We have an integrator who fits survey robots to mine sites. They want a screw-propelled amphibious rover for one customer's tailings ponds and pit lakes, because the site no longer wants people out there in a boat. It runs uncrewed, screws itself along through water, mud and snow, and rolls sideways over the hard ground between ponds at 13 km/h or better, steering as it goes. It has to roll up a 1-in-6 launch ramp and stay put there with the power off. Payload is 91 kg. It should work four hours afloat on a charge; reckon on 2.3 kW average.

It lowers a water sonde (48 mm across, 350 mm long) to 80 m. The echo sounder's head needs 300 mm of water above its face when measuring and 400 mm of air below it on hard ground, and it must survive hitting a log at forward speed. The survey antenna has a 5/8-11 thread. They'll add and move instruments without drilling or welding. We need a stop on the machine and one from shore, and neither may kill the radio or positioning. The trailer bed is 2.8 by 2.3 m, the hoist takes 600 kg with everything aboard, and site rules want a flag at least 3.5 m up.

We'd build ten a year at about 70,000 euros each without the instruments, with no more than 5,000 for tooling. We're a sheet-metal and machine shop. Nothing over about 800 mm fits our mill, so big weldments stay as welded. One fitter must be able to change a battery or a drive motor on site with hand tools, lifting no more than 20 kg at a time.

## Design

**What the rover weighs and what must float it**

The base machine comes to 397 kg. Tower, winch, survey gear and cables bring it to about 453 kg, an estimate until one is weighed. I put the whole 91 kg payload on top of that, so I design for 544 kg.

For strength I let it stand on two diagonal pontoons and double the load for shock. Each of their four bearing seats then takes 544 × 9.81 × 2 / 4 = 2.7 kN.

A 500 mm drum, 880 mm long with its end cones, displaces about 152 litres. Four give 610 litres, so 89% is under water at full load. A 400 mm drum of the same length gives about 380 litres in all and sinks.

Aluminium follows from the same sum. Each pontoon has about 6.5 litres of sheet in shell, cones and flights. In steel of the same thickness that adds 33.5 kg, or 134 kg for four, and 678 kg does not float on 610 litres. Two bulkheads divide each pontoon into three chambers, so one leak doesn't flood it all. At full load, though, a flooded chamber takes about 50 litres from a side with 33 kg to spare, and that side goes under. Smaller chambers or a foam filling must be settled before release.

**Four short screws, not two long ones**

Two full-length screws need half the drives. Rolled sideways, though, they are two rigid rollers and go only straight. With four, the front pair can turn faster than the rear pair, and the rover steers on hard ground.

Flights are 80 mm high, which makes 660 mm over the tips. Three starts at 900 mm lead give 30 degrees at the drum. The two sides have opposite hands: turned against each other they drive it lengthwise, turned alike they roll it. Screw axes 1,420 mm apart make it 2,080 mm wide.

**Keeping the motors out of the water**

A motor inside each drum needs no chain, but its wires pass through a submerged axle and changing it means opening a pontoon. I put the motors above the water and drive down by chain, through one narrow case between the front and rear pontoons of each side.

Centres of 442 mm leave 40 mm between the flight tips and the 144 mm motor. The case leans inboard by 15 degrees; upright, the motor would foul the side tube by 11 mm.

Each motor gives 2 kW at 3,000 rpm. A 16:1 planetary reducer and 15 to 24 teeth make 25.6:1, so the screw turns at 117 rpm and rolls at 14.6 km/h. The screw gets 145 N m continuously and 300 N m at peak.

- **Ramp:** gravity asks 877 N, and rolling resistance at a tenth of the weight asks 534 N. Over four screws of 330 mm radius that is 116 N m each.
- **Holding:** a spring brake of 10 N m holds 256 N m at the screw, against 72 N m needed.
- **Chain:** 300 N m on a 73 mm pitch radius pulls 4.1 kN. A 12B chain breaks at about 29 kN.

**Living with welds that can't be machined**

Neither frame nor pontoon can go on the mill, so the joints take up the error. The inner end of each pontoon hangs on six rubber bushes in the drive flange, which allow about a degree of tilt. The outer end runs in a self-aligning ball bearing. Its housing is clamped in slots in the leg and can move 8 mm each way along the axle.

The inner shaft has two taper roller bearings. Hexagons carry its torque, at roughly 57 MPa on the 32 mm one in the sprocket and 28 MPa on the 41 mm one under peak torque. The outer stub is 35 mm stainless steel: 2.7 kN at 48 mm from its flange boss gives about 31 MPa. All eight seats lie under water, so each has a cassette seal.

**Frame, skin and how they are made**

Side arches, legs and cross tubes are sawn 6061 box tube, TIG welded. Bays, deck and panels are laser-cut 5052 sheet, folded where they need it. Drum shells are rolled, end cones spun over a simple form, and flights cut and pressed in halves that meet at mid drum.

Four lifting eyes of 12 mm 5052 plate are welded flat to the outside of the side arches, 960 mm to the front and rear of the middle, and take 1 t shackles. Slings of 2.5 m meet about 2.2 m above them and pass the nearest antenna by more than 0.1 m. If 600 kg hangs on only two of the eyes, the plate sees about 24 MPa; softened by welding, it yields at 65 MPa.

The chain case could be cast, but patterns would eat the tooling money for only 40 halves a year. I mill it from 6061. One half serves front and rear, so there is one program and one spare. The sonde's dock is printed in PA12, which needs no mould either.

**Lowering the sonde through the middle**

A davit over the side must reach about 1.1 m out to clear the flights. With the line snagged at 222 N that heels the rover with 244 N m. Through a well in the deck, 215 mm off centre, it is 48 N m.

The line climbs from the drum to a block on the tower and falls over a guide sheave. The spool is only 24 mm wide, so the line sweeps about 2 degrees either way to the block and needs no level-wind. It holds about 100 m of 2 mm line. A clutch slips at 10 N m, which is 222 N at the first layer of line, 45 mm from the drum's axis, and well under the line's 4 kN. Lifting the sonde takes only 1.1 N m on the full coil. A clutch set to 42 N m would let a snag pull with 930 N, or 95 kg. That is more than the 66 kg the pontoons have left at full load, and would press the bays into the water.

Rack and tower are bought slotted profile. The integrator clamps instruments anywhere along the slots, and we weld no tower.

**A sounder head that lifts and kicks**

A fixed head deep enough to measure would meet the ground, so it rides on a ladder with 400 mm of travel. The survey antenna sits on top and moves with it. A self-locking worm motor of 8.5 N m on a pinion of 15 mm radius gives 567 N and holds without power.

The head swings back by up to 85 degrees when it strikes, and a torsion spring returns it. It kicks one way only, so the operator raises it before reversing or rolling.

**Power, stop and cables**

Four hours at 2.3 kW is 9.2 kWh. Two modules would weigh about 29 kg each; four weigh 14.5 kg each and can be lifted by hand. They sit in pairs in two watertight bays under gasketed hatches.

The stop button and the shore receiver each open both the feed and the return of the contactor coils. The contactors cut the drives and the brakes close, while radio and positioning are fed from ahead of them. Motor cables leave the bays through glands above the flights, and no wire enters a pontoon. Tower cables rise through the well and are tied to the posts.

**Assembly and service**

Pontoons are welded and leak tested, then the frame is welded and coated. The drives go into their hangers and are shimmed. Each pontoon slides onto its shaft, and its stub and bearing follow into the leg. Electrics, deck, tower, winch and lift come next, then batteries and hatches.

To change a motor, the fitter frees its cable inside the bay, parts the chain through its cover and undoes four M8 screws. The motor is turned to bring its plate's 160 mm side upright, and leaves sideways through the 173 mm gap between flights and side tube. With plate, sprocket and cable it weighs about 18 kg.

**Check against the brief**

- **Payload 91 kg:** it floats, but at 89% immersion, and only with the load spread over both sides: all of it on one tray puts about 302 kg on that side's 305 litres. A snagged line can add 10 / 0.045 = 222 N, or 23 kg, before the clutch slips, and 15 kg of it falls on the near side. That side has 33 kg left, or 22 kg with modules of 20 kg each. Still water stands roughly 30 mm below the bay floors, or 10 mm with those modules, so waves will reach them. This is the tightest margin in the design, and it stays open: heel and trim in waves, with instruments moved about, must be worked out, and the drums enlarged if a side can go under.
- **13 km/h and steering:** 14.6 km/h at rated motor speed, but in proportion to voltage only 12.8 km/h on a flat pack at 42 V: missed there. The motors need a faster winding or the drive less reduction; speed and steering are then to be tested on a low battery.
- **Ramp:** met at 116 of 145 N m if rolling resistance is as assumed; holding is met.
- **Water, mud and snow:** to be tested. Screwing over firm soil may ask 180 to 260 N m, above the continuous rating, so long firm stretches must be rolled. Aluminium keeps its oxide film only from about pH 4 to 9, and tailings water can lie outside that. We must ask the customer for the ponds' pH, chloride and copper before settling alloy and coating.
- **Four hours:** missed; the run itself is to be tested. On paper four hours empty the pack and leave no reserve. The modules must hold more to give one, by an amount to be worked out from the cells' ageing, and in much the same size, as their plugs and leads need most of the height under the hatch. Each further kWh adds about 6.3 kg afloat, and no module may pass 20 kg.
- **Sonde to 80 m:** met, with about 100 m of line.
- **Sounder head:** about 370 mm under water at the lightest load, against 300, and 443 mm above ground when raised, against 400; met. Forward strikes are to be tested. Near the top of the lift's travel the front apron shortens the swing.
- **Antenna thread and movable instruments:** met, by a 5/8-11 stud on the lift's post and hammer nuts in the slots. Winch and sounder fill both trays, so further instruments go on the slots.
- **Stops:** met by the circuit; to be tested.
- **Trailer:** about 2.5 by 2.08 m on a bed of 2.8 by 2.3 m; met.
- **Hoist, 600 kg:** 544 kg by estimate; to be weighed. It hangs by the four eyes on its frame, from which the slings clear the tower. The whip stands higher than the hook and is taken out first. The eyes must be proof-loaded before the first lift. Eyes, slings and heavier modules share the 56 kg left.
- **Flag:** 4.1 m above the ground, and about 3.6 m above the water at full load; met from either. A whip 0.2 m shorter would do on land, but stand only 3.4 m above the water.
- **Service lifts:** 14.5 and about 18 kg, of 20 allowed; met. The motor change is to be tried on site.
- **Price and tooling:** not costed. The repeated drive half, milled cases, bought profile and mould-free parts serve them, but a priced parts list and quotes for the spinning and pressing forms must show 70,000 and 5,000 euros.

The model that follows still has the modules without a reserve. We won't release it for building until larger ones and the other open points above are settled.

design.py (build123d, millimetres) builds the pieces and their assembly, and ends with product, the parts list, where each made piece names the folder of its shop programs. Its other words: bodies: what moves as one, the first standing still; joins: how the copies of a body hold; joints: a tree, each at 0 in the pose drawn; stops: copies that meet at the end of a range; couples: gears, screws, belts and cables; rolls: how it runs on the floor; springs: their two ends; cables: drawn only; order: each copy with the way it comes from, and how far; show: about six seconds of the product at work; along: threaded on before the wire is fixed; digs: goes into the ground; carries: the load of its use; yearly: how many are made in a year; spec: the ratings, loads, sizes and flows of such a product; drives: what moves each axis; tools: tool points with their payload; harnesses: wires and cables with their ends, holds and runs, cut to length. Part 1 of 5:

FILE: design.py
"""Screw-propelled amphibious survey rover: x across, y along the pontoons (front at -y), z up."""
import math
from collections import defaultdict

from build123d import *


# Screw pontoons
SCREW_X, SCREW_Z = 710, 330
DRUM_R, TIP_R, SHELL_T = 250, 330, 3
PONTOON_L, CONE_L, CONE_SKIRT, CONE_KNUCKLE = 880, 125, 20, 15
DRUM_L = PONTOON_L - 2 * (CONE_L + CONE_SKIRT)
LEAD, STARTS, FLIGHT_T = 900, 3, 5
FLIGHT_BUTT, FLIGHT_KNUCKLE = 0.016, 124  # degrees from mid drum to the root gap of the butt weld, and to the end of the cylinder
FLIGHTS = {"outer": (116, 150, 232), "inner": (140, 160, 285)}  # degrees from mid drum at full height and to the run-out; tip radius there
FLIGHT_PHASE = {(1, -1): 45, (1, 1): 25, (-1, -1): 0, (-1, 1): 0}
WELD_GAP = 0.05  # seams are fitted as they are tacked, and drawn without their beads
BULKHEAD_T, BULKHEAD_Z = 2, 130  # three chambers
HUB_R, HUB_RIM_R, HUB_T, HUB_PROUD = 83, 100, 32, 6
FLANGE_T, FLANGE_PCD, FLANGE_BOLTS, PILOT_R, PILOT_L, HUB_CUP = 10, 140, 6, 57, 3, 27
PLUG_R, PLUG_ANGLE, BOSS_D, BOSS_L, BOSS_PROUD = 200, 210, 20, 10, 2  # a test plug to each chamber, between two flights

# Outer bearings, in the feet of the legs: z outward from the inner face of the housing
HOUSING, HOUSING_BOLTS, LEG_SLOT = (73.8, 104, 46), 82, 8  # it is clamped where the pontoon puts it, within LEG_SLOT each way
STUB_R, RACE_R, RACE_Z = 15, 31, (16, 36)  # self-aligning ball bearing 2206, packed with grease
STUB_SEAL, STUB_SEAL_Z, CAP_T = (35, 60, 13), 1, 7  # cassette seal; end cap 62 x 7
EXTERNAL_CIRCLIP_T = 1.5  # ring thickness
EXTERNAL_CIRCLIP_LUG = 5  # height of the lugs, across the ring
EXTERNAL_CIRCLIP_B = 3.5  # ring's width opposite the gap
EXTERNAL_CIRCLIP_HOLE = 2  # plier holes
EXTERNAL_CIRCLIP_WIDE = 4  # width of a lug, along the ring
EXTERNAL_CIRCLIP_GROOVE = 28.6  # groove diameter
EXTERNAL_CIRCLIP_GAP = 4.2  # gap between the lugs, fitted
INTERNAL_CIRCLIP_T = 2  # ring thickness
INTERNAL_CIRCLIP_LUG = 7.3  # height of the lugs, across the ring
INTERNAL_CIRCLIP_B = 5.5  # ring's width opposite the gap
INTERNAL_CIRCLIP_HOLE = 2.5  # plier holes
INTERNAL_CIRCLIP_GROOVE = 65  # groove diameter
INTERNAL_CIRCLIP_GAP = 8.1  # gap between the lugs, fitted
SHAFT_CLIP, BORE_CLIP = (EXTERNAL_CIRCLIP_GROOVE, 1.6), (INTERNAL_CIRCLIP_GROOVE, 2.15)  # grooves of DIN 471 30 and DIN 472 62
STUB_REACH, STUB_SEAT_R, STUB_BOSS = 62, 20, (32, 40)  # from the hub's face to the housing; radius and height of the boss
ANODE, ANODE_AT = (40, 12), (0, 62)

# Chain drives: x from the screw's axis to the motor's, z from the split of the case
LEAN, CENTRES = 15, 442
CHAIN_PITCH, CHAIN_LINKS, CHAIN_ROLLER, MOTOR_TEETH, SCREW_TEETH = 19.05, 66, 12.07, 15, 24  # ISO 606 12B-1
SPROCKET_Z, SPROCKET_L, SPROCKET_T = 14, 32, 11.1
SPROCKET_HEX, FLANGE_HEX, SPLINE = 32, 41, (6, 26, 32, 6)  # across flats; ISO 14 spline: teeth, core, outside, tooth
CASE_R, CASE_WALL, CASE_H, GASKET_T, SPLIT = 100, 14, 60, 1, 0.8  # the gasket is squeezed to SPLIT
CASE_POCKET, MOTOR_POCKET, SUMP_POCKET, SUMP = 38, 48, 55, (75, 165)
CASE_THREAD = (15, 18)  # tapped and drilled depth; blind, so the case keeps its oil
FACE_GROOVE, MOTOR_GROOVE, FACE_GROOVE_DEPTH = (72, 75.4), (62, 65.4), 1.9  # O-rings 145 x 2.5 under the motor plate and 125 x 2.5 on it
RIM_R = CASE_R - CASE_WALL / 2
CASE_SCREWS = [(x + RIM_R * math.cos(math.radians(a)), RIM_R * math.sin(math.radians(a))) for x, a in
               ((0, 155), (0, 105), (75, 90), (175, 90), (275, 90), (380, 90), (CENTRES, 70), (CENTRES, 25))]
CASE_DOWELS = [(-RIM_R, 0), (CENTRES + RIM_R, 0)]
CASE_PORTS = [(-80, 0), (325, 50)]  # drain; filler or breather
HANGER_SCREWS = [(x, s * RIM_R) for x in (320, 440) for s in (1, -1)]
MOTOR_PLATE, MOTOR_PLATE_T, TAKE_UP = (-90, 84, -80, 80, 24), 10, (-2, 8)  # the plate slides with its motor to tension the chain
OPENING_R, OPENING_X = 67, CENTRES + sum(TAKE_UP) / 2
JACK, JACK_X, JACK_Z, JACK_SCREWS_Y = (16, 44), 340, 7, (-14, 14)  # square bar and its length
WINDOW, COVER_LAP, COVER_T = (185, 275, -66, 66), 21, 3
CARRIER_R, CARRIER_SPIGOT_R, CARRIER_FLANGE_R, CARRIER_PCD = 50, 48, 70, 120
CARRIER_Z0, CARRIER_FLANGE_Z, CARRIER_Z1 = 46, 70, 111
BEARING_R, BEARING_BORE_R, BEARING_T = 40, 20, 19.75  # taper roller bearing 30208
CUP_SEAT_R, CONE_SEAT_R = BEARING_R - 0.02, BEARING_BORE_R + 0.01  # P7 in aluminium, m6
CUP_Z, CONE_SET_BACK = (CARRIER_Z0 + BEARING_T, 72), 1.75
SEAL, SEAL_Z, LIP_PRESS = (60, 84, 13), 94, 0.8  # cassette seal: its lips run on its own hardened sleeve
SHAFT_Z, NUT_THREAD, NUT_T = (1, 150), 30, 11
BUSH, BUSH_PROUD, HUB_Z = (12.2, 18, 27, 30, 24), 3, 133  # bore, rubber inside and outside, seat, length
DRIVE_FLANGE_R, DRIVE_BOSS_R, DRIVE_SEAT_Z, LOCK_SCREW = 92, 35, CARRIER_Z1 + 1, (58, 0, 120)
DRIVE_RIM = (HUB_Z - BUSH_PROUD - BUSH[4], HUB_Z - BUSH_PROUD)
GUARD_R, GUARD_L = 55, 20
MOTOR_L, MOTOR_R, MOTOR_SPIGOT_R, MOTOR_PCD, MOTOR_Z = 525, 72, 45, 108, CASE_H + MOTOR_PLATE_T
MOTOR_PORTS = [(22, 0, MOTOR_L), (-25, 0, MOTOR_L)]  # power lead; feedback socket
PONTOON_Y = SPLIT / 2 + HUB_Z + HUB_PROUD + PONTOON_L / 2
HOUSING_Y = PONTOON_Y + PONTOON_L / 2 + HUB_PROUD + STUB_REACH

# Frame and skin
HALF_W, NOSE_Y, FRAME_Z, BEVEL, FOOT_Z, SKIN = 750, 1148, 893, 88, 250, 2
DECK_Z = FRAME_Z + SKIN
ARCH_W, TUBE_H, TUBE_W, TUBE_WALL, BROW = 80, 60, 40, 3, 30
MITRE = TUBE_H / 2 * math.tan(math.radians(22.5))
LEG_Y, TUBE_Z, UNDER_Z = NOSE_Y - TUBE_H / 2, FRAME_Z - TUBE_H / 2, FRAME_Z - TUBE_H
LEG_L, KNEE_L, SIDE_L = FRAME_Z - BEVEL - MITRE - FOOT_Z, BEVEL * math.sqrt(2) - 2 * MITRE, 2 * (NOSE_Y - BEVEL - MITRE)
SPAN = 2 * (HALF_W - ARCH_W)
CROSS_Y, STRINGER_X = (400, 1040), 350
SLEEVE_D, SLEEVE_WALL = 16, 3.5  # crush sleeves where bolts pass through the tubes
EYE_Y, EYE_W, EYE_T, EYE_HOLE, EYE_GAP = 960, 80, 12, (13, 60), 5  # lifting eyes for 1 t shackles: hole and its height above the tube's middle; gap to the deck
APRON_Z, BROW_Z, PANEL_Z = 545, 790, 555
HANGER_T, SHIM_T, HANGER_TINE, HANGER_FROM, HANGER_FORK, OUTRIGGER_H = 8, 1, 110, 300, (540, 82), 30
HANGER_Y = SPLIT / 2 + CASE_H + SHIM_T
CHEEK_T, FRONT_CHEEK, REAR_CHEEK = 3, [(680, UNDER_Z), (850, 740), (NOSE_Y - TUBE_H, 740)], [(960, UNDER_Z), (NOSE_Y - TUBE_H, 715)]
SIDE_SCREWS_Y, CROSS_SCREWS_X, HATCH_SCREWS_X, HATCH_SCREWS_Y = (-1000, -780, -560, 560, 780, 1000), (-500, 500), range(-275, 276, 110), range(544, 993, 112)
BROW_SCREWS_X, APRON_SCREWS_X, APRON_SCREW_Z = (-580, -450, -200, 200, 450, 580), (-600, -400, -200, 200, 400, 600), 564
FLANK_SCREWS_Y, NOSE_SCREWS_X, LASHING_HOLES = (-870, -660, 660, 870), (430, 650), [(770, 810), (845, 810)]  # fixing points for survey gear
HATCH_W, HATCH_Y, HATCH_R, HATCH_SEAL_W = 728, (482, 1054), 60, 28
FOAM_T, FOAM_GAP = 4.5, 3  # free and squeezed
RIVET_NUT_D, RIVET_NUT_L, RIVET_NUT_THREAD = 7, 16, (4, 14)  # M5, closed end
OPENING_W, OPENING_Y, WELL_W, WELL_Y = 620, (516, 1010), 650, (-370, 310)
RAIL_L, RAIL_Z, RAIL_BOLTS_X = 1460, (637, 755), (-SCREW_X, -130, 130, SCREW_X)
STOP_X, STOP_HEAD, STOP_DEPTH = 602, 60, 47
WHIP_AT, WHIP_R, SOCKET_R, SOCKET_Z, WHIP_BOLT_Z, WHIP_TOP = (HALF_W + 12.5, -15), 10, 12.5, (640, 890), 690, 4100

# Battery and electronics bays, as at the front
BAY_X, BAY_Z = STRINGER_X - TUBE_W / 2 - WELD_GAP, (520, 890)
BAY_Y = (CROSS_Y[0] + TUBE_W / 2 + WELD_GAP, CROSS_Y[1] - TUBE_W / 2 - WELD_GAP)
FLOOR_Z, SHELF_Z, SHELF_Y, SHELF_W, SHELF_T = BAY_Z[0] + SKIN, 560, (445, 775), 600, 3
BATTERY, BATTERY_X, BATTERY_Y, BATTERY_TRAY_W, BATTERY_TRAY_T = (280, 200, 250), 150, -895, 581, 3
BATTERY_POST, CLAMP_W, CLAMP_T = (19, BATTERY[2] + FOAM_GAP), 60, 8
SIDE_GLANDS = {"power": (32, -730, 775), "feedback": (16, -675, 730)}  # thread, y, z
WELL_GLANDS, WELL_GLAND_Z = {x: 16 if x else 32 for x in range(-200, 201, 50)}, 770  # x: thread
REAR_SPARES = {100: "Bay vent", 200: "Blanking plug", -200: "Blanking plug"}
NOSE_GLANDS = {"stop": (310, 816), "lift": (310, 786), "vent": (0, 816)}
TAIL_GLANDS = {"key": (-310, 816), "master": (-310, 786), "charge": (310, 816)}
BURST_VENT = (40, (-120, 802))  # thread; x and z in each end wall, above the batteries
CLIP_Y, CLIP_RISE, CLIP_H, LACING_D, LACING_X = (-660, -850), 18, 7, 10, (-75, 30)
SURVEY_ROD = (-385, BAY_Y[0] - CROSS_Y[1] - TUBE_W / 2, UNDER_Z - LACING_D / 2)  # under the cross members, outside the front bay
PANEL_SOCKETS, FEED_THROUGH = {"Sonar socket": ("M12 4", -160, 680), "Antenna socket": ("SMA", -120, 710)}, (4, -10)  # kind, x, z; its outer and inner face
SOCKET_H, EAR = 8, 4
SOCKETS = {"SB175": (58, 29), "SB50": (40, 20), "XT60": (19, 12), "XT30": (14, 9), "Powerpole": (20, 12), "ferrule": (56, 14), "RJ45": (17, 16), "M17": 22, "M12 power": 18, "M12": 16, "M8": 11, "SMA": 8}
UNITS = {  # case, then its sockets on top: kind, x, y
    "Distribution unit": ((260, 130, 70), {"battery -1": ("SB175", -92, -45), "battery 1": ("SB175", 92, -45), "drive -1": ("SB175", -92, 5), "drive 1": ("SB175", 92, 5), "tie": ("SB50", 0, 45),
                                           "aux": ("XT30", 25, -45), "charge": ("XT60", -25, -45), "winch": ("Powerpole", 25, -5),
                                           "control": ("M12 8", 50, 48), "master": ("M12 4", -50, 48), "can -1": ("M12 5", -100, 52), "can 1": ("M12 5", 100, 52)}),
    "Motor controller": ((100, 220, 45), {"power": ("ferrule", 0, -80), "supply": ("SB175", 0, -20), "feedback": ("M12 8", 0, 35), "can": ("M12 5", 0, 80)}),
    "Autopilot": ((100, 100, 40), {"antenna 1": ("SMA", 30, -30), "antenna 2": ("SMA", -35, -30), "net": ("RJ45", -5, 20), "bus": ("M8 4", 35, 5)}),
    "Payload computer": ((100, 100, 55), {"net": ("RJ45", -10, 20), "radio": ("RJ45", -30, -25), "sounder": ("RJ45", 35, -10), "supply": ("M8 4", -35, 35)}),
    "Converter": ((100, 100, 50), {"in": ("XT30", 25, -30), "board": ("M8 4", 30, 5), "computer": ("M8 4", 0, 35), "key": ("M8 3", -30, 0)})}
UNIT_SPOTS = {"Distribution unit": [(0, -705)], "Motor controller": [(-212, -650), (212, -650)], "Autopilot": [(-78, -545)], "Payload computer": [(78, -545)], "Converter": [(-78, -545)]}
BOARD, BOARD_HOLES, BOARD_AT, STANDOFF = (120, 100, 1.6), (100, 88), (78, -545), 10

# Rack and tower, of slotted profile
PROFILE, POST, SLOT, SLOT_DEPTH, LIP, CORE_R, COUNTERBORE = 30, 40, 8.2, 9, 2.1, 3.4, 14.5
TOWER_Y, POST_X, POST_Y, POST_L = -60, 300, 240, 930
RACK_W, RACK_Y, RACK_X = 1480, 400, (POST_X, 645, 725)
RACK_TOP, RACK_BOLTS = DECK_Z + PROFILE, [(s * SCREW_X, TOWER_Y + e * RACK_Y) for s in (1, -1) for e in (1, -1)]
TOP_W, TOP_Y, TOP_Z = 1030, POST_Y + (POST - PROFILE) / 2, RACK_TOP + POST_L + PROFILE / 2
ROOF_Z = TOP_Z + PROFILE / 2 + SKIN
BLOCK_X, BLOCK_Z, BLOCK_R, CELL_Z, CELL_L = 340, 1478, 40, 1600, 64
TIES_X = (-500, 0, BLOCK_X, 500)
PLATE_T, TEE_HOLES, BRACE = 4, [(-16, 0), (16, 0), (0, -35), (0, -65)], 145
ANGLE_L, ANGLE_HOLE = 45, 30
ROOF_SCREWS = [(x, s * TOP_Y) for x in (-440, 150, 440) for s in (1, -1)]
RADIO, RADIO_AT, CAMERA_AT = (190, 120, 115), (0, -170), (-85, -30)
ROOF_CLIPS = {"net": (250, 110), "stop": (240, -245)}  # they hold the radio's cables in bows, clear of the roof's edges
DECK_PUCK_AT, DECK_CLIPS = (-640, 700), [(-460, 480)]  # with the one on the roof it makes the rigid baseline of the heading
PUCK_AT, ROD_AT, MAST_AT, ROD_L, MAST_L = (-345, -205), (-230, -205), (445, 190), 285, 435
TRAY_X, TRAY_L, TRAY_T, TRAY_SCREWS_Y = (POST_X - PROFILE / 2, RACK_X[1] + PROFILE / 2), 510, 5, (-150, 150)
BOX_X, BOX, BOX_T = 490, (280, 460, 116), 4
BOX_PLUG, BOX_VENT = (110, -190), (95, 45)
BOX_FEET = [(x, s * (BOX[1] / 2 + 14)) for x in (-90, 90) for s in (1, -1)]
SOUNDER, STRAP_Y, STRAP_W, STRAP_X = (270, 460, 165), -100, 70, RACK_X[1] - BOX_X
TRAY_Z = RACK_TOP + TRAY_T
DRIVER_SOCKETS = {"supply": ("M12 power 4", -165), "can": ("M12 5", -125), "cell": ("M12 4", -85), "home": ("M8 3", 20), "counter": ("M8 4", 60), "feedback": ("M12 8", 105),
                  "motor": ("M17 6", 150)}  # kind, y
DRIVER_Z, DRIVER_SCREWS = 58, [(y, z) for y in (-185, 185) for z in (30, 86)]

# Winch
WINCH_X, WINCH_Z, WINCH_R, WINCH_CORE_R, WINCH_W, COIL_R, LINE_D = 372, 1160, 95, 44, 60, 85, 2
SPOOL = (24, 48)  # from the back of the drum: so narrow that the fleet angle to the block stays within 2 degrees
CLUTCH_R, CLUTCH_SEAT_R, CLUTCH_THREAD, CLUTCH_Z, CLUTCH_SLIP = 34, 22, 40, (6, WINCH_W - SKIN), 10  # N m: 118 N on the full coil, 222 N on the core
WINCH_GAP, WINCH_KEY_L, WINCH_KEY_Z, WINCH_MOTOR_L = 8, 40, -46, 420
WINCH_PORTS = {"motor": ("M17 6", (14, 0, WINCH_MOTOR_L)), "feedback": ("M12 8", (-19, 0, WINCH_MOTOR_L))}
WEB_Y, WEB_W, WEB_T, WEB_TOP, WEB_FOOT = TOWER_Y + sum(SPOOL) / 2 + WINCH_GAP, 200, 6, 1370, 170
WINCH_PCD, WINCH_SHAFT_R, WINCH_FEET = 60, 10, [(x, y) for x in (5, 80) for y in (32, 150)]
COUNTER, COUNTER_Z, COUNTER_SCREWS = (164, 66, 100), 1313, [(x, z) for x in (-65, 65) for z in (-35, 35)]
COUNTER_PORT, COUNTER_WINDOW = (COUNTER[0] / 2, -25, 0), (10, 72, 28)  # the line runs straight through the window, from the core or the full coil to the block
GUIDE_X, GUIDE_Z, GUIDE_R, SHEAVE_W = 240, 1200, 25, 14
SHEAVE_RIM, SHEAVE_GROOVE, LINE_X = GUIDE_R + 4, 4, GUIDE_X - GUIDE_R
KEEPER_R, KEEPER_L, KEEPER_GAP = 5, 62, 0.8
KEEPERS = [Vector(GUIDE_X - WINCH_X, GUIDE_Z - WINCH_Z) + polar(SHEAVE_RIM + KEEPER_GAP + KEEPER_R, 172), *[Vector(polar(WINCH_R + KEEPER_GAP + KEEPER_R, a)) for a in (13, -13)]]
STAY_Z, CLEVIS_W, CLEVIS_DROP, STAY_END, STAY_PIN = 1270, 26, 35, 16, 350
PIN_HOLE, PIN_THREAD = 8.2, (2.6, 11)  # ISO 7379 shoulder screws, 8 mm
FORK_T, FORK_W, FORK_SLOT, FORK_FLANGE, FORK_SCREW_Y = 20, 30, 10, 9, 26
CLEVIS_Z = TOP_Z - PROFILE / 2 - CLEVIS_DROP
STAY_L = math.hypot(GUIDE_X, CLEVIS_Z - STAY_Z)
SONDE_R, SONDE_L, SONDE_TOP, SONDE_NECK, SONDE_CONE = 24, 350, 890, (5, 20), 25
DOCK_R, DOCK_WALL, DOCK_MOUTH, DOCK_FLANGE_T, BUFFER_T = SONDE_R + 2, 4, (55, 670), 8, 8  # radius and z of the bell mouth
BUFFER_Z, BUFFER_BORE = SONDE_TOP - SONDE_NECK[1] - SONDE_CONE / 2, SONDE_R + SONDE_NECK[0]
DOCK_SCREWS, HOME_Z, HOME_BOSS, HOME_L = [(y, TUBE_Z + z) for y in (-42, 42) for z in (-19, 19)], 815, 42, 50
HOME_NUT, HOME_NUT_Y = (17, 4), 33  # across flats and thickness; the inner one of the switch's two nuts lies in a slot

# Sonar lift
LIFT_Y, LIFT_X, LIFT_Z = -1207, 40, (402, 950)
SLIDE_Z, SLIDE_SCREW_X, SLIDE_W, SLIDE_BACK, SLIDE_D = (-20, 10), 80, 190, 8, 32
MODULE, PINION_TEETH, PINION_Z, RACK, RACK_Z, RACK_PLAIN = 1.5, 20, 696, 15, (418, 912), 20  # rack and pinion
RACK_GAPS = range(-51, 42)  # counted from the one at the pinion
PINION_R = MODULE * PINION_TEETH / 2
PINION_X = LIFT_X - PROFILE / 2 - RACK + MODULE - PINION_R
LIFT_MOTOR_SCREWS = [(x, z) for x in (-28, 28) for z in (-28, 28)]
LIFT_PLATE_T, LIFT_PLATE_EDGE, LIFT_PLATE_RELIEF = 5, 15, 30  # behind the front panel, on the four inner bolts of the rails
LIFT_KEY, LIFT_KEYWAY, LIFT_KEY_Z = (4, 4, 20), (2.5, 1.8), 58  # DIN 6885 A; depth in shaft and hub; from the motor's face
DISC_Y, DISC_R, DISC_POST, BRIDGE_T = -1168, 132, 125, 6
YOKE_X, KICK_W, KICK_DROP, KICK_TOP, KICK_L, KICK_ANGLE, BAR_R = 60, 50, 40, 17, 105, 85, 5  # spring pivot
KICK_BAR = (-21, KICK_TOP + BAR_R, -85)  # y of the front stop and the spring's bar, and the z of each
KICK_STOP = Vector(0, KICK_W / 2 + BAR_R, -40).rotate(Axis.X, KICK_ANGLE)
KICK_Z = LIFT_Z[0] - PLATE_T - KICK_DROP
SPRING_WIRE, SPRING_TURNS, SPRING_PITCH, SPRING_WIND = 3.5, 17, 4, 90  # wound up by 90 degrees at rest: 1.4 N m, and 2.8 N m kicked up
SPRING_R, SPRING_L = -KICK_BAR[0] - BAR_R - SPRING_WIRE / 2, SPRING_TURNS * SPRING_PITCH
SPRING_TIPS = [Vector(-SPRING_L / 2, -SPRING_R, KICK_BAR[1] + 8), Vector(SPRING_L / 2, -SPRING_R, KICK_BAR[2] - 8)]

X, Y, Z = Vector(1, 0, 0), Vector(0, 1, 0), Vector(0, 0, 1)
UP = (Align.CENTER, Align.CENTER, Align.MIN)
CUT = Mode.SUBTRACT
BOTH = (1, -1)


def at(origin, z=Z, x=None):
    """A place at origin whose z axis points along z."""
    z = Vector(z).normalized()
    return Location(Plane(Vector(origin), x_dir=x or (Y if abs(z.X) > 0.5 else X), z_dir=z))


def polar(r, angle):
    return r * math.cos(math.radians(angle)), r * math.sin(math.radians(angle))


def circle_of(pcd, count, start=0):
    return [polar(pcd / 2, start + 360 * k / count) for k in range(count)]


def outline(corners, plane=Plane.XY):
    """A face through corners (u, v) or (u, v, radius)."""
    spots, turns, edges = [Vector(c[:2]) for c in corners], [], []
    for k, (corner, p) in enumerate(zip(corners, spots)):
        a, b = (spots[k - 1] - p).normalized(), (spots[(k + 1) % len(spots)] - p).normalized()
        r, half = corner[2] if len(corner) > 2 else 0, math.radians(a.get_angle(b)) / 2
        turns.append([p + a * (r / math.tan(half)), p + (a + b).normalized() * (r / math.sin(half) - r), p + b * (r / math.tan(half))] if r else [p])
    for turn, following in zip(turns, turns[1:] + turns[:1]):
        edges += [Edge.make_three_point_arc(*turn)] if len(turn) > 1 else []
        edges += [Edge.make_line(turn[-1], following[0])] if (turn[-1] - following[0]).length > 1e-6 else []
    face = Face(Wire(edges))
    return plane * (face if face.normal_at().Z > 0 else -face)


def folded(middle, t, plane, r=None):
    """The section of sheet t thick along its middle line, bent at the inside radius r."""
    r, spots, sides = r or 1.25 * t, [Vector(p) for p in middle], {1: [], -1: []}
    ways = [(b - a).normalized() for a, b in zip(spots, spots[1:])]
    for p, a, b in zip(spots, ways[:1] + ways, ways + ways[-1:]):
        across, turn = Z.cross(a + b) / (1 + a.dot(b)), a.cross(b).Z
        for s in BOTH:
            q = p + across * (s * t / 2)
            sides[s].append((q.X, q.Y, 0 if abs(turn) < 1e-9 else r if s * turn > 0 else r + t))
    return outline(sides[1] + sides[-1][::-1], plane)


def slab(u0, u1, v0, v1, r=0, plane=Plane.XY):
    return outline([(u0, v0, r), (u1, v0, r), (u1, v1, r), (u0, v1, r)], plane)


def turn(profile, mode=Mode.ADD):
    """Revolves (radius, z) corners about z."""
    revolve(outline(profile, Plane.XZ), Axis.Z, mode=mode)


def boss(d, height, spots, way=Z, mode=Mode.ADD):
    with Locations(*[at(p, way) for p in spots]):
        Cylinder(d / 2, height, align=UP, mode=mode)


def drill(d, depth, spots, way=Z):
    """Holes from spots along way; a thread is a hole of its major diameter."""
    boss(d, depth, spots, way, CUT)


def hexagon_outline(flats, start=0):
    return outline(circle_of(flats / math.cos(math.pi / 6), 6, start))


def hexagon(flats, z0, z1, mode=Mode.ADD):
    extrude(Pos(0, 0, z0) * hexagon_outline(flats), z1 - z0, mode=mode)


def socket(kind, spot, way=Z):
    """The socket of a bought unit, standing SOCKET_H proud."""
    size = next(s for k, s in SOCKETS.items() if kind.startswith(k))
    with Locations(at(spot, way)):
        for less, mode in ((0, Mode.ADD), (2.5, CUT), (5, Mode.ADD)):
            if isinstance(size, tuple):
                Box(size[0] - less, size[1] - less, SOCKET_H, align=UP, mode=mode)
            else:
                Cylinder((size - less) / 2, SOCKET_H, align=UP, mode=mode)


# ---------------------------------------------------------------- pontoons

def make_drum_shell():
    with BuildPart() as shell:
        Cylinder(DRUM_R, DRUM_L)
        Cylinder(DRUM_R - SHELL_T, DRUM_L, mode=CUT)
        drill(BOSS_D + 2 * WELD_GAP, 2 * SHELL_T, [(DRUM_R + 1, 0, 0)], -X)
    return shell.part


CONE_MIDDLE = [(HUB_R + WELD_GAP, SHELL_T / 2), (DRUM_R - CONE_L - 0.6, SHELL_T / 2), (DRUM_R - SHELL_T / 2, CONE_L + 0.6), (DRUM_R - SHELL_T / 2, CONE_L + CONE_SKIRT)]
CONE_PORT, CONE_OUT = Vector(PLUG_R, 0, PLUG_R - DRUM_R + CONE_L), (X - Z).normalized()


def make_end_cone():
    with BuildPart() as cone:
        revolve(folded(CONE_MIDDLE, SHELL_T, Plane.YZ, CONE_KNUCKLE), Axis.Z)
        drill(BOSS_D + 2 * WELD_GAP, 2 * SHELL_T, [CONE_PORT + CONE_OUT], -CONE_OUT)
    return cone.part


def make_plug_boss():
    with BuildPart() as part:
        Cylinder(BOSS_D / 2, BOSS_L, align=UP)
        drill(10, BOSS_L, [(0, 0)])  # M10x1 for a DIN 908 plug
    return part.part


def make_bulkhead():
    with BuildPart() as disc:
        Cylinder(DRUM_R - SHELL_T - WELD_GAP, BULKHEAD_T, align=UP)
    return disc.part


HUB_OUTSIDE = [(HUB_RIM_R - 1, 0), (HUB_RIM_R, 1), (HUB_RIM_R, HUB_PROUD), (HUB_R, HUB_PROUD), (HUB_R, HUB_T - 1), (HUB_R - 1, HUB_T)]
HUB_INSIDE = [(PILOT_R + 0.5, 0), (PILOT_R, 0.5), (PILOT_R, HUB_CUP)]
HUB_THREAD, HUB_BOLTS = (23, 26), circle_of(FLANGE_PCD, FLANGE_BOLTS, 30)  # tapped and drilled depth
STUB_BOLTS = [(x, y) for x, y in HUB_BOLTS if abs(x) > ARCH_W / 2]  # those that a socket reaches past the leg


def make_hub():
    with BuildPart() as hub:
        turn([(0, HUB_CUP), *HUB_INSIDE[::-1], *HUB_OUTSIDE, (0, HUB_T)])
        drill(12, HUB_THREAD[0], HUB_BOLTS)  # blind, so the pontoon stays tight
        drill(10.2, HUB_THREAD[1], HUB_BOLTS)
    return hub.part


def helicoid(r, angle, hand, side):
    """A point of the flight's upper (1) or lower (-1) side."""
    return Vector(*polar(r, hand * angle), LEAD * angle / 360 + side * FLIGHT_T / 2 * math.hypot(1, LEAD / 2 / math.pi / r))


def flight_side(angle, hand, side):
    radii = range(145, TIP_R + 20, 25)
    return Edge.make_spline([helicoid(r, angle, hand, side) for r in radii], parameters=list(radii))


def flight_edges(angle, half):
    """Root and tip radius: the root follows drum, knuckle and cone, and the tip runs out."""
    outer, (full, end, end_r) = CONE_KNUCKLE + SHELL_T, FLIGHTS[half]
    past = helicoid(DRUM_R, angle, 1, -1).Z - 0.4 - (PONTOON_L / 2 - CONE_L - outer * math.tan(math.pi / 8))
    fall = 0 if past < 0 else outer - math.sqrt(outer ** 2 - past ** 2) if past < outer / math.sqrt(2) else past - outer * math.tan(math.pi / 8)
    return DRUM_R - fall + 2 * WELD_GAP, TIP_R - (TIP_R - end_r) * (max(angle - full, 0) / (end - full)) ** 2


def flight(half, hand):
    """Half of one flight, from its butt weld at mid drum to its run-out on the cone."""
    full, end, _ = FLIGHTS[half]
    root, tip = [lambda angle, k=k: polar(flight_edges(angle, half)[k], hand * angle) for k in (0, 1)]
    with BuildPart() as blade:
        sections = []
        for angle in range(-10, end + 11, 5):
            sides = [flight_side(angle, hand, side) for side in BOTH]
            sections.append(Face(Wire([sides[0], Edge.make_line(sides[0] @ 1, sides[1] @ 1), sides[1], Edge.make_line(sides[1] @ 0, sides[0] @ 0)])))
        loft(sections)
        with BuildSketch(Plane.XY.offset(-FLIGHT_T)):
            with BuildLine():
                for edge, even, step in ((root, FLIGHT_KNUCKLE, 1), (tip, full, 2)):
                    ThreePointArc(edge(FLIGHT_BUTT), edge(even / 2), edge(even))
                    Spline(*[edge(angle) for angle in range(even, end + 1, step)])
                for angle in (FLIGHT_BUTT, end):
                    Line(root(angle), tip(angle))
            make_face()
        extrude(amount=PONTOON_L / 2, dir=Z, mode=Mode.INTERSECT)
    return blade.part


def make_outer_flight_right_hand():
    return flight("outer", 1)


def make_outer_flight_left_hand():
    return flight("outer", -1)


def make_inner_flight_right_hand():
    return flight("inner", 1)


def make_inner_flight_left_hand():
    return flight("inner", -1)


STUB_FLANGE = [(PILOT_R - 0.83, -PILOT_L), (PILOT_R - 0.03, 0.8 - PILOT_L), (PILOT_R - 0.03, 0), (HUB_R - 1, 0), (HUB_R, 1), (HUB_R, FLANGE_T - 1), (HUB_R - 1, FLANGE_T),
               (STUB_BOSS[0], FLANGE_T, 4), (STUB_BOSS[0], STUB_BOSS[1] - 1), (STUB_BOSS[0] - 1, STUB_BOSS[1])]
STUB_BORE = [(STUB_SEAT_R + 0.7, -PILOT_L), (STUB_SEAT_R, 1 - PILOT_L), (STUB_SEAT_R, STUB_BOSS[1])]
STUB_SHOULDER, STUB_GROOVE, STUB_END = STUB_REACH + RACE_Z[0], STUB_REACH + RACE_Z[1], STUB_REACH + RACE_Z[1] + 5
STUB = [(STUB_SEAT_R + 2, -PILOT_L - 4), (STUB_SEAT_R + 2.5, -PILOT_L - 3.5), (STUB_SEAT_R + 2.5, -PILOT_L), (STUB_SEAT_R + 0.04, -PILOT_L), (STUB_SEAT_R + 0.04, STUB_BOSS[1] - 2),
        (STUB_SEAT_R - 0.5, STUB_BOSS[1]), (STUB_SEAL[0] / 2, STUB_BOSS[1], 1.5), (STUB_SEAL[0] / 2, STUB_SHOULDER - 1.5), (STUB_SEAL[0] / 2 - 0.5, STUB_SHOULDER),
        (STUB_R + 0.005, STUB_SHOULDER, 0.8), (STUB_R + 0.005, STUB_END - 1), (STUB_R - 0.5, STUB_END)]  # k5 in the bearing


def make_stub_flange():
    with BuildPart() as flange:
        turn(STUB_FLANGE + STUB_BORE[::-1])
        drill(13.5, FLANGE_T, STUB_BOLTS)
        drill(6, FLANGE_T, [ANODE_AT])
    return flange.part


def make_stub_axle():
    with BuildPart() as axle:
        turn([(0, STUB[0][1]), *STUB, (0, STUB_END)])
        revolve(slab(SHAFT_CLIP[0] / 2, STUB_SEAT_R, STUB_GROOVE, STUB_GROOVE + SHAFT_CLIP[1], 0, Plane.XZ), Axis.Z, mode=CUT)
    return axle.part


HOUSING_HOLES = [(-HOUSING[0] / 2, s * HOUSING_BOLTS / 2, HOUSING[2] / 2) for s in BOTH]
HOUSING_WEB_R, STUB_SEAL_FLOOR = RACE_R - 4, STUB_SEAL_Z + STUB_SEAL[2]


def housing_outline():
    return slab(-HOUSING[0] / 2, HOUSING[0] / 2, -HOUSING[1] / 2, HOUSING[1] / 2, 3)


def make_outer_bearing_housing():
    seat, long = STUB_SEAL[1] / 2, HOUSING[2]
    with BuildPart() as housing:
        extrude(housing_outline(), long)
        turn([(0, 0), (seat + 1, 0), (seat, 1), (seat, STUB_SEAL_FLOOR), (HOUSING_WEB_R, STUB_SEAL_FLOOR), (HOUSING_WEB_R, RACE_Z[0]), (RACE_R, RACE_Z[0]),
              (RACE_R, long - 1), (RACE_R + 1, long), (0, long)], CUT)
        drill(*BORE_CLIP, [(0, 0, RACE_Z[1])])
        drill(8.5, HOUSING[0], HOUSING_HOLES, X)
    return housing.part


def make_outer_bearing_ring():
    return ring([(STUB_R, RACE_Z[0], 1), (20, RACE_Z[0]), (20, RACE_Z[1]), (STUB_R, RACE_Z[1], 1)])


def make_outer_bearing_race():  # with the envelope of its balls
    z0, z1 = RACE_Z
    return ring([(20.05, z0 + 1.5), (26, z0 + 1.5), (26, z0), (RACE_R, z0, 1), (RACE_R, z1, 1), (26, z1), (26, z1 - 1.5), (20.05, z1 - 1.5)])


def make_external_circlip_ring():
    inner = EXTERNAL_CIRCLIP_GROOVE / 2  # it sits on the groove's floor
    across = EXTERNAL_CIRCLIP_GAP / 2 + EXTERNAL_CIRCLIP_WIDE / 2  # from the middle to a plier hole
    with BuildPart() as ring:
        with BuildSketch() as flat:
            with Locations((0, 0.2 * EXTERNAL_CIRCLIP_B)):
                Circle(inner + 0.8 * EXTERNAL_CIRCLIP_B)  # off centre: the ring thins towards its lugs
            with Locations((-across, -0.6 * inner), (across, -0.6 * inner)):
                Rectangle(EXTERNAL_CIRCLIP_WIDE, inner + EXTERNAL_CIRCLIP_LUG, align=(Align.CENTER, Align.MAX))
            Circle(inner + EXTERNAL_CIRCLIP_LUG, mode=Mode.INTERSECT)
            Circle(inner, mode=Mode.SUBTRACT)
            Rectangle(EXTERNAL_CIRCLIP_GAP, inner + 2 * EXTERNAL_CIRCLIP_LUG, align=(Align.CENTER, Align.MAX), mode=Mode.SUBTRACT)
            fillet(flat.vertices(), 0.15 * EXTERNAL_CIRCLIP_B)
            down = math.sqrt((inner + EXTERNAL_CIRCLIP_LUG - EXTERNAL_CIRCLIP_HOLE) ** 2 - across**2)
            with Locations((-across, -down), (across, -down)):
                Circle(EXTERNAL_CIRCLIP_HOLE / 2, mode=Mode.SUBTRACT)  # for the pliers
        extrude(amount=EXTERNAL_CIRCLIP_T)
    return ring.part


def make_internal_circlip_ring():
    outer = INTERNAL_CIRCLIP_GROOVE / 2  # it presses on the groove's floor
    reach, across = outer - INTERNAL_CIRCLIP_LUG + INTERNAL_CIRCLIP_HOLE, INTERNAL_CIRCLIP_GAP / 2 + INTERNAL_CIRCLIP_HOLE  # a plier hole from the middle of the ring, and of the gap
    turn = math.asin(across / reach)
    with BuildPart() as ring:
        with BuildSketch() as flat:
            Circle(outer + INTERNAL_CIRCLIP_B)
            with Locations((0, -0.2 * INTERNAL_CIRCLIP_B)):
                Circle(outer - 0.8 * INTERNAL_CIRCLIP_B, mode=Mode.SUBTRACT)  # off centre: the ring thins towards its lugs
            with Locations(Location((0, 0, 0), (0, 0, math.degrees(turn)))):
                with Locations((-INTERNAL_CIRCLIP_GAP / 4, -outer)):
                    Rectangle(2 * INTERNAL_CIRCLIP_HOLE + INTERNAL_CIRCLIP_GAP / 2, 2 * INTERNAL_CIRCLIP_LUG)
            mirror(about=Plane.YZ)
            Circle(outer, mode=Mode.INTERSECT)
            Rectangle(INTERNAL_CIRCLIP_GAP, 2 * outer, align=(Align.CENTER, Align.MAX), mode=Mode.SUBTRACT)
            fillet(flat.vertices(), 0.2 * INTERNAL_CIRCLIP_B)
            with Locations(*[(side * across, -reach * math.cos(turn)) for side in (-1, 1)]):
                Circle(INTERNAL_CIRCLIP_HOLE / 2, mode=Mode.SUBTRACT)  # for the pliers
        extrude(amount=INTERNAL_CIRCLIP_T)
    return ring.part


def make_end_cap():
    return ring([(0, CAP_T - 2), (RACE_R - 2.5, CAP_T - 2), (RACE_R - 2.5, 0), (RACE_R - 0.5, 0), (RACE_R, 1), (RACE_R, CAP_T, 1), (0, CAP_T)])


def seal_case(size):  # of its lips only the innermost is drawn
    bore, across, w = size
    track, r = bore / 2 + 2, across / 2 + 0.04
    return ring([(track + 1, 0), (r - 0.7, 0), (r, 1), (r, w), (r - 2, w), (r - 2, w - 2.5), (track + 1, w - 2.5), (track + 1, 5), (track - LIP_PRESS, 1.5)])


def seal_sleeve(size):
    bore, across, w = size
    return ring([(bore / 2 - 0.04, 0), (bore / 2 + 2, 0), (bore / 2 + 2, w - 2), (across / 2 - 2.5, w - 2), (across / 2 - 2.5, w), (bore / 2 - 0.04, w)])


# ---------------------------------------------------------------- chain drives

def case_outline(r, z=0):
    return slab(-r, CENTRES + r, -r, r, r, Plane.XY.offset(z))


def sump_outline():
    return slab(*SUMP, CASE_WALL - CASE_R, CASE_R - CASE_WALL, 14)


def window_outline(lap=0):
    x0, x1, y0, y1 = WINDOW
    return slab(x0 - lap, x1 + lap, y0 - lap, y1 + lap, 12)


def face_groove(radii, plane):
    with BuildSketch(plane, mode=Mode.PRIVATE) as groove:
        Circle(radii[1])
        Circle(radii[0], mode=CUT)
    extrude(groove.sketch, -FACE_GROOVE_DEPTH, mode=CUT)


MOTOR_SCREWS, PLATE_SCREWS = circle_of(MOTOR_PCD, 4, 45), circle_of(2 * RIM_R, 4, 45)  # about the motor's axis
JACK_SCREWS, JACK_THREAD, COVER_THREAD = [(JACK_X, y) for y in JACK_SCREWS_Y], (16, 19), (14, 17)
COVER_SCREWS = [(x, y) for x in (174, 230, 286) for y in (-77, -26, 26, 77) if not (WINDOW[0] < x < WINDOW[1] and abs(y) < WINDOW[3])]
CARRIER_SCREWS = circle_of(CARRIER_PCD, 6, 30)


def make_chain_case():
    """One half: its screws go in on the +y side, the other half's on the -y side."""
    with BuildPart() as case:
        extrude(case_outline(CASE_R), CASE_H)
        extrude(case_outline(CASE_R - CASE_WALL), CASE_POCKET, mode=CUT)
        extrude(sump_outline(), SUMP_POCKET, mode=CUT)
        drill(2 * (CASE_R - CASE_WALL), MOTOR_POCKET, [(CENTRES, 0)])
        turn([(0, 0), (CARRIER_SPIGOT_R, 0), (CARRIER_SPIGOT_R, CASE_H - 1), (CARRIER_SPIGOT_R + 1, CASE_H), (0, CASE_H)], CUT)
        drill(2 * OPENING_R, CASE_H, [(OPENING_X, 0)])
        face_groove(FACE_GROOVE, Plane((OPENING_X, 0, CASE_H)))
        extrude(window_outline(), CASE_H, mode=CUT)
        drill(10, CASE_H, CASE_PORTS)
        for sizes, depths, spots in (((8, 6.8), CASE_THREAD, CARRIER_SCREWS + [(CENTRES + x, y) for x, y in PLATE_SCREWS]), ((6, 5), JACK_THREAD, JACK_SCREWS), ((5, 4.2), COVER_THREAD, COVER_SCREWS)):
            for d, depth in zip(sizes, depths):
                drill(d, depth, [(x, y, CASE_H) for x, y in spots], -Z)
        drill(6.6, CASE_H, CASE_SCREWS)
        drill(11, 6.5, [(x, y, CASE_H) for x, y in CASE_SCREWS], -Z)
        drill(6, 18, [(x, -y) for x, y in CASE_SCREWS])
        drill(5, 22, [(x, -y) for x, y in CASE_SCREWS])
        drill(6, 10, CASE_DOWELS)
        drill(5.8, 12, CASE_DOWELS)
        drill(8, 20, [(x, y, CASE_H) for x, y in HANGER_SCREWS], -Z)
        drill(6.8, 24, [(x, y, CASE_H) for x, y in HANGER_SCREWS], -Z)
    return case.part


def make_case_gasket():
    with BuildPart() as gasket:
        extrude(case_outline(CASE_R) - case_outline(CASE_R - CASE_WALL), GASKET_T)
        drill(6.6, GASKET_T, [(x, s * y) for x, y in CASE_SCREWS for s in BOTH] + CASE_DOWELS)
    return gasket.part


def make_inspection_cover():
    """Under it the chain's slack is felt and its connecting link is closed."""
    with BuildPart() as cover:
        extrude(window_outline(COVER_LAP), COVER_T)
        drill(5.5, COVER_T, COVER_SCREWS)
    return cover.part


def make_cover_gasket():
    with BuildPart() as gasket:
        extrude(window_outline(COVER_LAP) - window_outline(), GASKET_T)
        drill(5.5, GASKET_T, COVER_SCREWS)
    return gasket.part


def make_motor_plate():
    with BuildPart() as plate:
        extrude(slab(*MOTOR_PLATE), MOTOR_PLATE_T)
        turn([(0, 0), (MOTOR_SPIGOT_R, 0), (MOTOR_SPIGOT_R, MOTOR_PLATE_T - 1), (MOTOR_SPIGOT_R + 1, MOTOR_PLATE_T), (0, MOTOR_PLATE_T)], CUT)
        face_groove(MOTOR_GROOVE, Plane.XY.offset(MOTOR_PLATE_T))
        drill(9, MOTOR_PLATE_T, MOTOR_SCREWS)
        extrude([slab(x - TAKE_UP[1] - 4.5, x - TAKE_UP[0] + 4.5, y - 4.5, y + 4.5, 4.5) for x, y in PLATE_SCREWS], MOTOR_PLATE_T, mode=CUT)
    return plate.part


def make_chain_tensioner():
    """Its jack bolt, along x, pushes the motor plate; z runs across the case."""
    side, length = JACK
    with BuildPart() as block:
        Box(side, side, length)
        drill(6, side, [(-side / 2, JACK_Z - side / 2, 0)], X)
        drill(6.6, side, [(0, -side / 2, z) for z in JACK_SCREWS_Y], Y)
    return block.part


O_RING_Z, O_RING_W, O_RING_DEPTH = 52, 3.4, 2  # O-ring 92 x 2.5
CARRIER_OUTSIDE = [(CARRIER_SPIGOT_R - 1, CARRIER_Z0), (CARRIER_SPIGOT_R - 0.06, CARRIER_Z0 + 3), (CARRIER_SPIGOT_R - 0.06, CASE_H), (CARRIER_FLANGE_R - 0.5, CASE_H), (CARRIER_FLANGE_R, CASE_H + 0.5),
                   (CARRIER_FLANGE_R, CARRIER_FLANGE_Z - 0.5), (CARRIER_FLANGE_R - 0.5, CARRIER_FLANGE_Z), (CARRIER_R, CARRIER_FLANGE_Z, 2), (CARRIER_R, CARRIER_Z1 - 1), (CARRIER_R - 1, CARRIER_Z1)]
CARRIER_INSIDE = [(BEARING_R + 0.5, CARRIER_Z0), (CUP_SEAT_R, CARRIER_Z0 + 1), (CUP_SEAT_R, CUP_Z[0]), (BEARING_R - 5, CUP_Z[0]),
                  (BEARING_R - 5, CUP_Z[1]), (CUP_SEAT_R, CUP_Z[1]), (CUP_SEAT_R, SEAL_Z - 1), (BEARING_R + 0.3, SEAL_Z), (SEAL[1] / 2, SEAL_Z),
                  (SEAL[1] / 2, CARRIER_Z1 - 2), (SEAL[1] / 2 + 0.7, CARRIER_Z1)]


def make_bearing_carrier():
    with BuildPart() as carrier:
        turn(CARRIER_OUTSIDE + CARRIER_INSIDE[::-1])
        revolve(slab(CARRIER_SPIGOT_R - O_RING_DEPTH, CARRIER_R, O_RING_Z, O_RING_Z + O_RING_W, 0, Plane.XZ), Axis.Z, mode=CUT)
        drill(9, CARRIER_FLANGE_Z, CARRIER_SCREWS)
    return carrier.part


SHOULDER_Z, RELIEF_Z, RELIEF_W = CUP_Z[1] + BEARING_T, 12, 3
SHAFT_HEXAGONS = [(SPROCKET_HEX - 0.06, RELIEF_Z + RELIEF_W, CARRIER_Z0 + 0.5), (FLANGE_HEX - 0.1, DRIVE_SEAT_Z, SHAFT_Z[1])]  # 57 and 28 MPa on the flats at 300 N m
SHAFT_INNER = [(NUT_THREAD / 2 - 1.2, SHAFT_Z[0]), (NUT_THREAD / 2, SHAFT_Z[0] + 1.2), (NUT_THREAD / 2, RELIEF_Z + RELIEF_W), (15.5, RELIEF_Z + RELIEF_W), (18.2, RELIEF_Z + RELIEF_W + 1.5),
               (18.2, CARRIER_Z0 + 0.5), (CONE_SEAT_R - 0.5, CARRIER_Z0 + 0.5), (CONE_SEAT_R, CARRIER_Z0 + 2), (CONE_SEAT_R, SHOULDER_Z, 1.2), (25, SHOULDER_Z), (25, SHOULDER_Z + 1),
               (SEAL[0] / 2 - 0.5, SHOULDER_Z + 1), (SEAL[0] / 2, SHOULDER_Z + 1.5)]
SHAFT_OUTER = [(20, SHAFT_Z[1]), (23.3, SHAFT_Z[1] - 3), (23.3, DRIVE_SEAT_Z), (SEAL[0] / 2 - 2, DRIVE_SEAT_Z), (SEAL[0] / 2, DRIVE_SEAT_Z - 4.5)]  # DIN 3760 lead-in


def keyway(floor, z, length, width):
    extrude(slab(-width / 2, width / 2, z - length / 2, z + length / 2, width / 2, Plane.YZ.offset(floor)), width, mode=CUT)


def make_output_shaft():
    with BuildPart() as shaft:
        turn([(0, SHAFT_Z[0]), *SHAFT_INNER, *SHAFT_OUTER[::-1], (0, SHAFT_Z[1])])
        revolve(slab(NUT_THREAD / 2 - 1.2, NUT_THREAD, RELIEF_Z, RELIEF_Z + RELIEF_W, 0, Plane.XZ), Axis.Z, mode=CUT)
        for flats, z0, z1 in SHAFT_HEXAGONS:
            with Locations((0, 0, z0)), PolarLocations(flats / 2 + 5, 6):
                Box(10, flats, z1 - z0, align=UP, mode=CUT)
        drill(10, 20, [(SHAFT_HEXAGONS[1][0] / 2, 0, LOCK_SCREW[2])], -X)
        drill(8.5, 24, [(SHAFT_HEXAGONS[1][0] / 2, 0, LOCK_SCREW[2])], -X)
    return shaft.part


SPACER = (2 * BEARING_BORE_R + 0.2, 49, CUP_Z[1] - CUP_Z[0] + 2 * CONE_SET_BACK)


def make_bearing_spacer():
    """Faced to leave the bearings 0.05 of end float, so that the nut can be pulled tight on the sprocket."""
    return washer(*SPACER)


DRIVE_FLANGE = [(DRIVE_FLANGE_R - 1, DRIVE_RIM[0]), (DRIVE_FLANGE_R, DRIVE_RIM[0] + 1), (DRIVE_FLANGE_R, DRIVE_RIM[1] - 1), (DRIVE_FLANGE_R - 1, DRIVE_RIM[1]),
                (DRIVE_BOSS_R, DRIVE_RIM[1], 3), (DRIVE_BOSS_R, SHAFT_Z[1] - 1), (DRIVE_BOSS_R - 1, SHAFT_Z[1])]
DRIVE_BORE = [(CARRIER_R + 1.5, DRIVE_RIM[0]), (CARRIER_R + 1, DRIVE_RIM[0] + 0.5), (CARRIER_R + 1, DRIVE_SEAT_Z), (24.5, DRIVE_SEAT_Z), (FLANGE_HEX / 2 - 0.2, DRIVE_SEAT_Z + 1.5),
              (FLANGE_HEX / 2 - 0.2, SHAFT_Z[1])]


def make_drive_flange():
    """Its six rubber bushes carry and drive the pontoon, and let it tilt by a degree; its skirt forms a labyrinth with carrier and weed guard."""
    with BuildPart() as flange:
        turn(DRIVE_FLANGE + DRIVE_BORE[::-1])
        extrude(hexagon_outline(FLANGE_HEX, 30), SHAFT_Z[1], mode=CUT)
        drill(BUSH[3], HUB_Z, HUB_BOLTS)
        drill(10.5, DRIVE_FLANGE_R, [(0, 0, LOCK_SCREW[2])], X)
        drill(17, DRIVE_FLANGE_R, [LOCK_SCREW], X)
    return flange.part


def make_bush_shell():
    r, long = BUSH[3] / 2 + 0.04, BUSH[4]
    return ring([(BUSH[2] / 2, 0), (r - 0.5, 0), (r, 1.5), (r, long - 1.5), (r - 0.5, long), (BUSH[2] / 2, long)])


GUARD_OUTSIDE = [(GUARD_R - 0.5, 0), (GUARD_R, 0.5), (GUARD_R, GUARD_L)]
GUARD_INSIDE = [(CARRIER_R + 0.5, 0), (CARRIER_R + 0.05, 1), (CARRIER_R + 0.05, GUARD_L)]
GUARD_SCREWS = [(way * GUARD_R + Z * (GUARD_L / 2), way) for way in (-X, Y)]


def make_weed_guard():
    with BuildPart() as guard:
        turn(GUARD_OUTSIDE + GUARD_INSIDE[::-1])
        for p, way in GUARD_SCREWS:
            drill(5, GUARD_R - CARRIER_R + 1, [p], -way)
    return guard.part

def make_chain():  # both strands drawn taut
    big, small = [CHAIN_PITCH / 2 / math.sin(math.pi / n) for n in (SCREW_TEETH, MOTOR_TEETH)]
    first = [Vector(polar(big, 180 - 360 * k / SCREW_TEETH)) for k in range(7)]
    last = [Vector(polar(small, 360 * k / MOTOR_TEETH)) + X * CENTRES for k in range(3, -1, -1)]
    run = CHAIN_LINKS // 2 - len(first) - len(last) + 2
    leaves = Vector(polar(small, 4 * 360 / MOTOR_TEETH)) + Vector(CENTRES, 0.8)
    half = first + [first[-1] + (leaves - first[-1]) * (k / (run - 1)) for k in range(1, run)] + last
    pins = half + [Vector(p.X, -p.Y) for p in half[-2:0:-1]]
    links = [Location((p + q) / 2, (0, 0, math.degrees(math.atan2(q.Y - p.Y, q.X - p.X)))) for p, q in zip(pins, pins[1:] + pins[:1])]
    plate = slab(-CHAIN_PITCH / 2 - 8, CHAIN_PITCH / 2 + 8, -8, 8, 8)
    with BuildPart() as chain:
        extrude([link * Pos(0, 0, s * (6.75, 8.75)[k % 2] - 0.9) * plate for k, link in enumerate(links) for s in BOTH], 1.8)
        boss(CHAIN_ROLLER, 18, [p - Z * 9 for p in pins])
    return chain.part


def sprocket(teeth, bore, hub_r):
    pitch_r, seat = CHAIN_PITCH / 2 / math.sin(math.pi / teeth), 0.51 * CHAIN_ROLLER
    turn([(0, 0), (pitch_r - 5, 0), (pitch_r + 4, 2), (pitch_r + 4, SPROCKET_T - 2), (pitch_r - 5, SPROCKET_T), (hub_r, SPROCKET_T), (hub_r, SPROCKET_L - 2), (25, SPROCKET_L - 2), (25, SPROCKET_L), (0, SPROCKET_L)])
    gap = outline([(pitch_r - 2 * seat, 0, seat), *[(pitch_r + 6, s * (6 + 2 * seat) * math.tan(math.pi / 6)) for s in BOTH]])
    extrude([Rot(0, 0, 360 * k / teeth) * gap for k in range(teeth)], SPROCKET_T, mode=CUT)
    extrude(bore, SPROCKET_L, mode=CUT)


def spline_outline(play=0):
    teeth, core, outside, tooth = SPLINE
    with BuildSketch(mode=Mode.PRIVATE) as section:
        with PolarLocations(core / 2, teeth, 90):
            Rectangle(outside - core + 2, tooth - play)
        Circle((core - play) / 2)
        Circle((outside - play) / 2, mode=Mode.INTERSECT)
    return section.sketch


def make_screw_sprocket():
    with BuildPart() as wheel:
        sprocket(SCREW_TEETH, hexagon_outline(SPROCKET_HEX, 30), 35)
    return wheel.part


def make_motor_sprocket():
    with BuildPart() as wheel:
        sprocket(MOTOR_TEETH, spline_outline(), 32)
        drill(8, 40, [(0, 0, 22)], Y)
    return wheel.part


def make_gearmotor():
    """Reducer, adapter, brushless motor, and brake with encoder; its flange lies on z = 0."""
    with BuildPart() as motor:
        turn([(20.1, 30), (20.1, -6), (MOTOR_SPIGOT_R - 1, -6), (MOTOR_SPIGOT_R - 0.02, -5), (MOTOR_SPIGOT_R - 0.02, 0), (MOTOR_R, 0),
              (MOTOR_R, 25), (66, 30), (66, 120), (70, 120), (70, 190), (66, 190), (66, 270), (70, 270), (70, 295), (55, 305), (55, 440), (58, 440), (58, MOTOR_L, 6), (0, MOTOR_L), (0, 30)])
        drill(8, 20, MOTOR_SCREWS)
        boss(30, SOCKET_H, MOTOR_PORTS[:1])
        socket("M12", MOTOR_PORTS[1])
    return motor.part


def make_gearmotor_output():
    shoulder = SPROCKET_Z + SPROCKET_L - MOTOR_Z
    with BuildPart() as shaft:
        turn([(0, shoulder), (20, shoulder), (20, 29.9), (0, 29.9)])
        extrude(Pos(0, 0, shoulder) * spline_outline(0.04), -SPROCKET_L - 2)
    return shaft.part


def key(width, height, length):
    with BuildPart() as bar:
        extrude(slab(-width / 2, width / 2, -length / 2, length / 2, width / 2, Plane.YZ), height)
    return bar.part


def ring(profile):
    with BuildPart() as part:
        turn(profile)
    return part.part


def make_taper_bearing_cup():
    return ring([(32.36, 0), (BEARING_R, 0, 1.5), (BEARING_R, 16), (36.31, 16)])


def make_taper_bearing_cone():  # with the envelope of its rollers
    return ring([(BEARING_BORE_R, CONE_SET_BACK), (25, CONE_SET_BACK), (25, 3.6), (32.85, 2.2), (35.8, 14.1), (30, 16.3), (30, BEARING_T), (BEARING_BORE_R, BEARING_T, 1.5)])


def make_shaft_nut():
    with BuildPart() as nut:
        turn([(NUT_THREAD / 2, 0), (19, 0), (22, 3), (22, NUT_T), (NUT_THREAD / 2, NUT_T)])
        with PolarLocations(22, 4):
            Box(5, 5, NUT_T, align=UP, mode=CUT)
    return nut.part


def make_plug():
    with BuildPart() as plug:
        turn([(0, -8), (5, -8), (5, 0), (7, 0), (7, 3), (0, 3)])
        hexagon(5, -2, 3, CUT)
    return plug.part


def vent(d):
    with BuildPart() as plug:
        turn([(0, -8), (d / 2, -8), (d / 2, 10, 2), (0, 10)])
        hexagon(d + 3, 0, 6)
    return plug.part


# ---------------------------------------------------------------- frame and skin

def tube(w, h, z0, z1, wall=TUBE_WALL, r=0, bevels=(0, 0)):
    """Box tube along z; its -y face is the top or outer one. bevels tilt the cuts at z0 and z1."""
    start = Plane.XY.offset(z0 - h)
    extrude(slab(-w / 2, w / 2, -h / 2, h / 2, r, start) - slab(wall - w / 2, w / 2 - wall, wall - h / 2, h / 2 - wall, 0, start), z1 - z0 + 2 * h)
    for z, bevel, keep in ((z0, bevels[0], Keep.TOP), (z1, bevels[1], Keep.BOTTOM)):
        split(bisect_by=Plane((0, 0, z), z_dir=Z.rotate(Axis.X, bevel)), keep=keep)


INNER_X, STRINGER_Y = STRINGER_X + TUBE_W / 2, (CROSS_Y[0] + TUBE_W / 2, CROSS_Y[1] - TUBE_W / 2)
TUBES = {"leg": (ARCH_W, TUBE_H, 0, LEG_L, TUBE_WALL, 3, (0, -22.5)),
         "knee": (ARCH_W, TUBE_H, 0, KNEE_L, TUBE_WALL, 3, (22.5, -22.5)),
         "side_member": (ARCH_W, TUBE_H, -SIDE_L / 2, SIDE_L / 2, TUBE_WALL, 3, (22.5, -22.5)),
         "cross_member": (TUBE_W, TUBE_H, -SPAN / 2, SPAN / 2),
         "brow_tube": (BROW, BROW, -SPAN / 2, SPAN / 2),
         "bay_stringer": (TUBE_W, TUBE_H, 0, STRINGER_Y[1] - STRINGER_Y[0]),
         "well_stringer": (TUBE_W, TUBE_H, TUBE_W / 2 - CROSS_Y[0], CROSS_Y[0] - TUBE_W / 2),
         "outrigger": (TUBE_W, OUTRIGGER_H, 0, SPAN / 2 - INNER_X),
         "stay_sleeve": (30, 30, -STAY_END, STAY_PIN + 50, 2),
         "stay_slider": (25, 25, STAY_PIN - 80, STAY_L + STAY_END, 2)}


def leg_notch():
    return slab(TUBE_WALL - ARCH_W / 2, ARCH_W / 2 - TUBE_WALL, -20, SCREW_Z - FOOT_Z + HOUSING[1] / 2 + 10, 10, Plane.XZ)
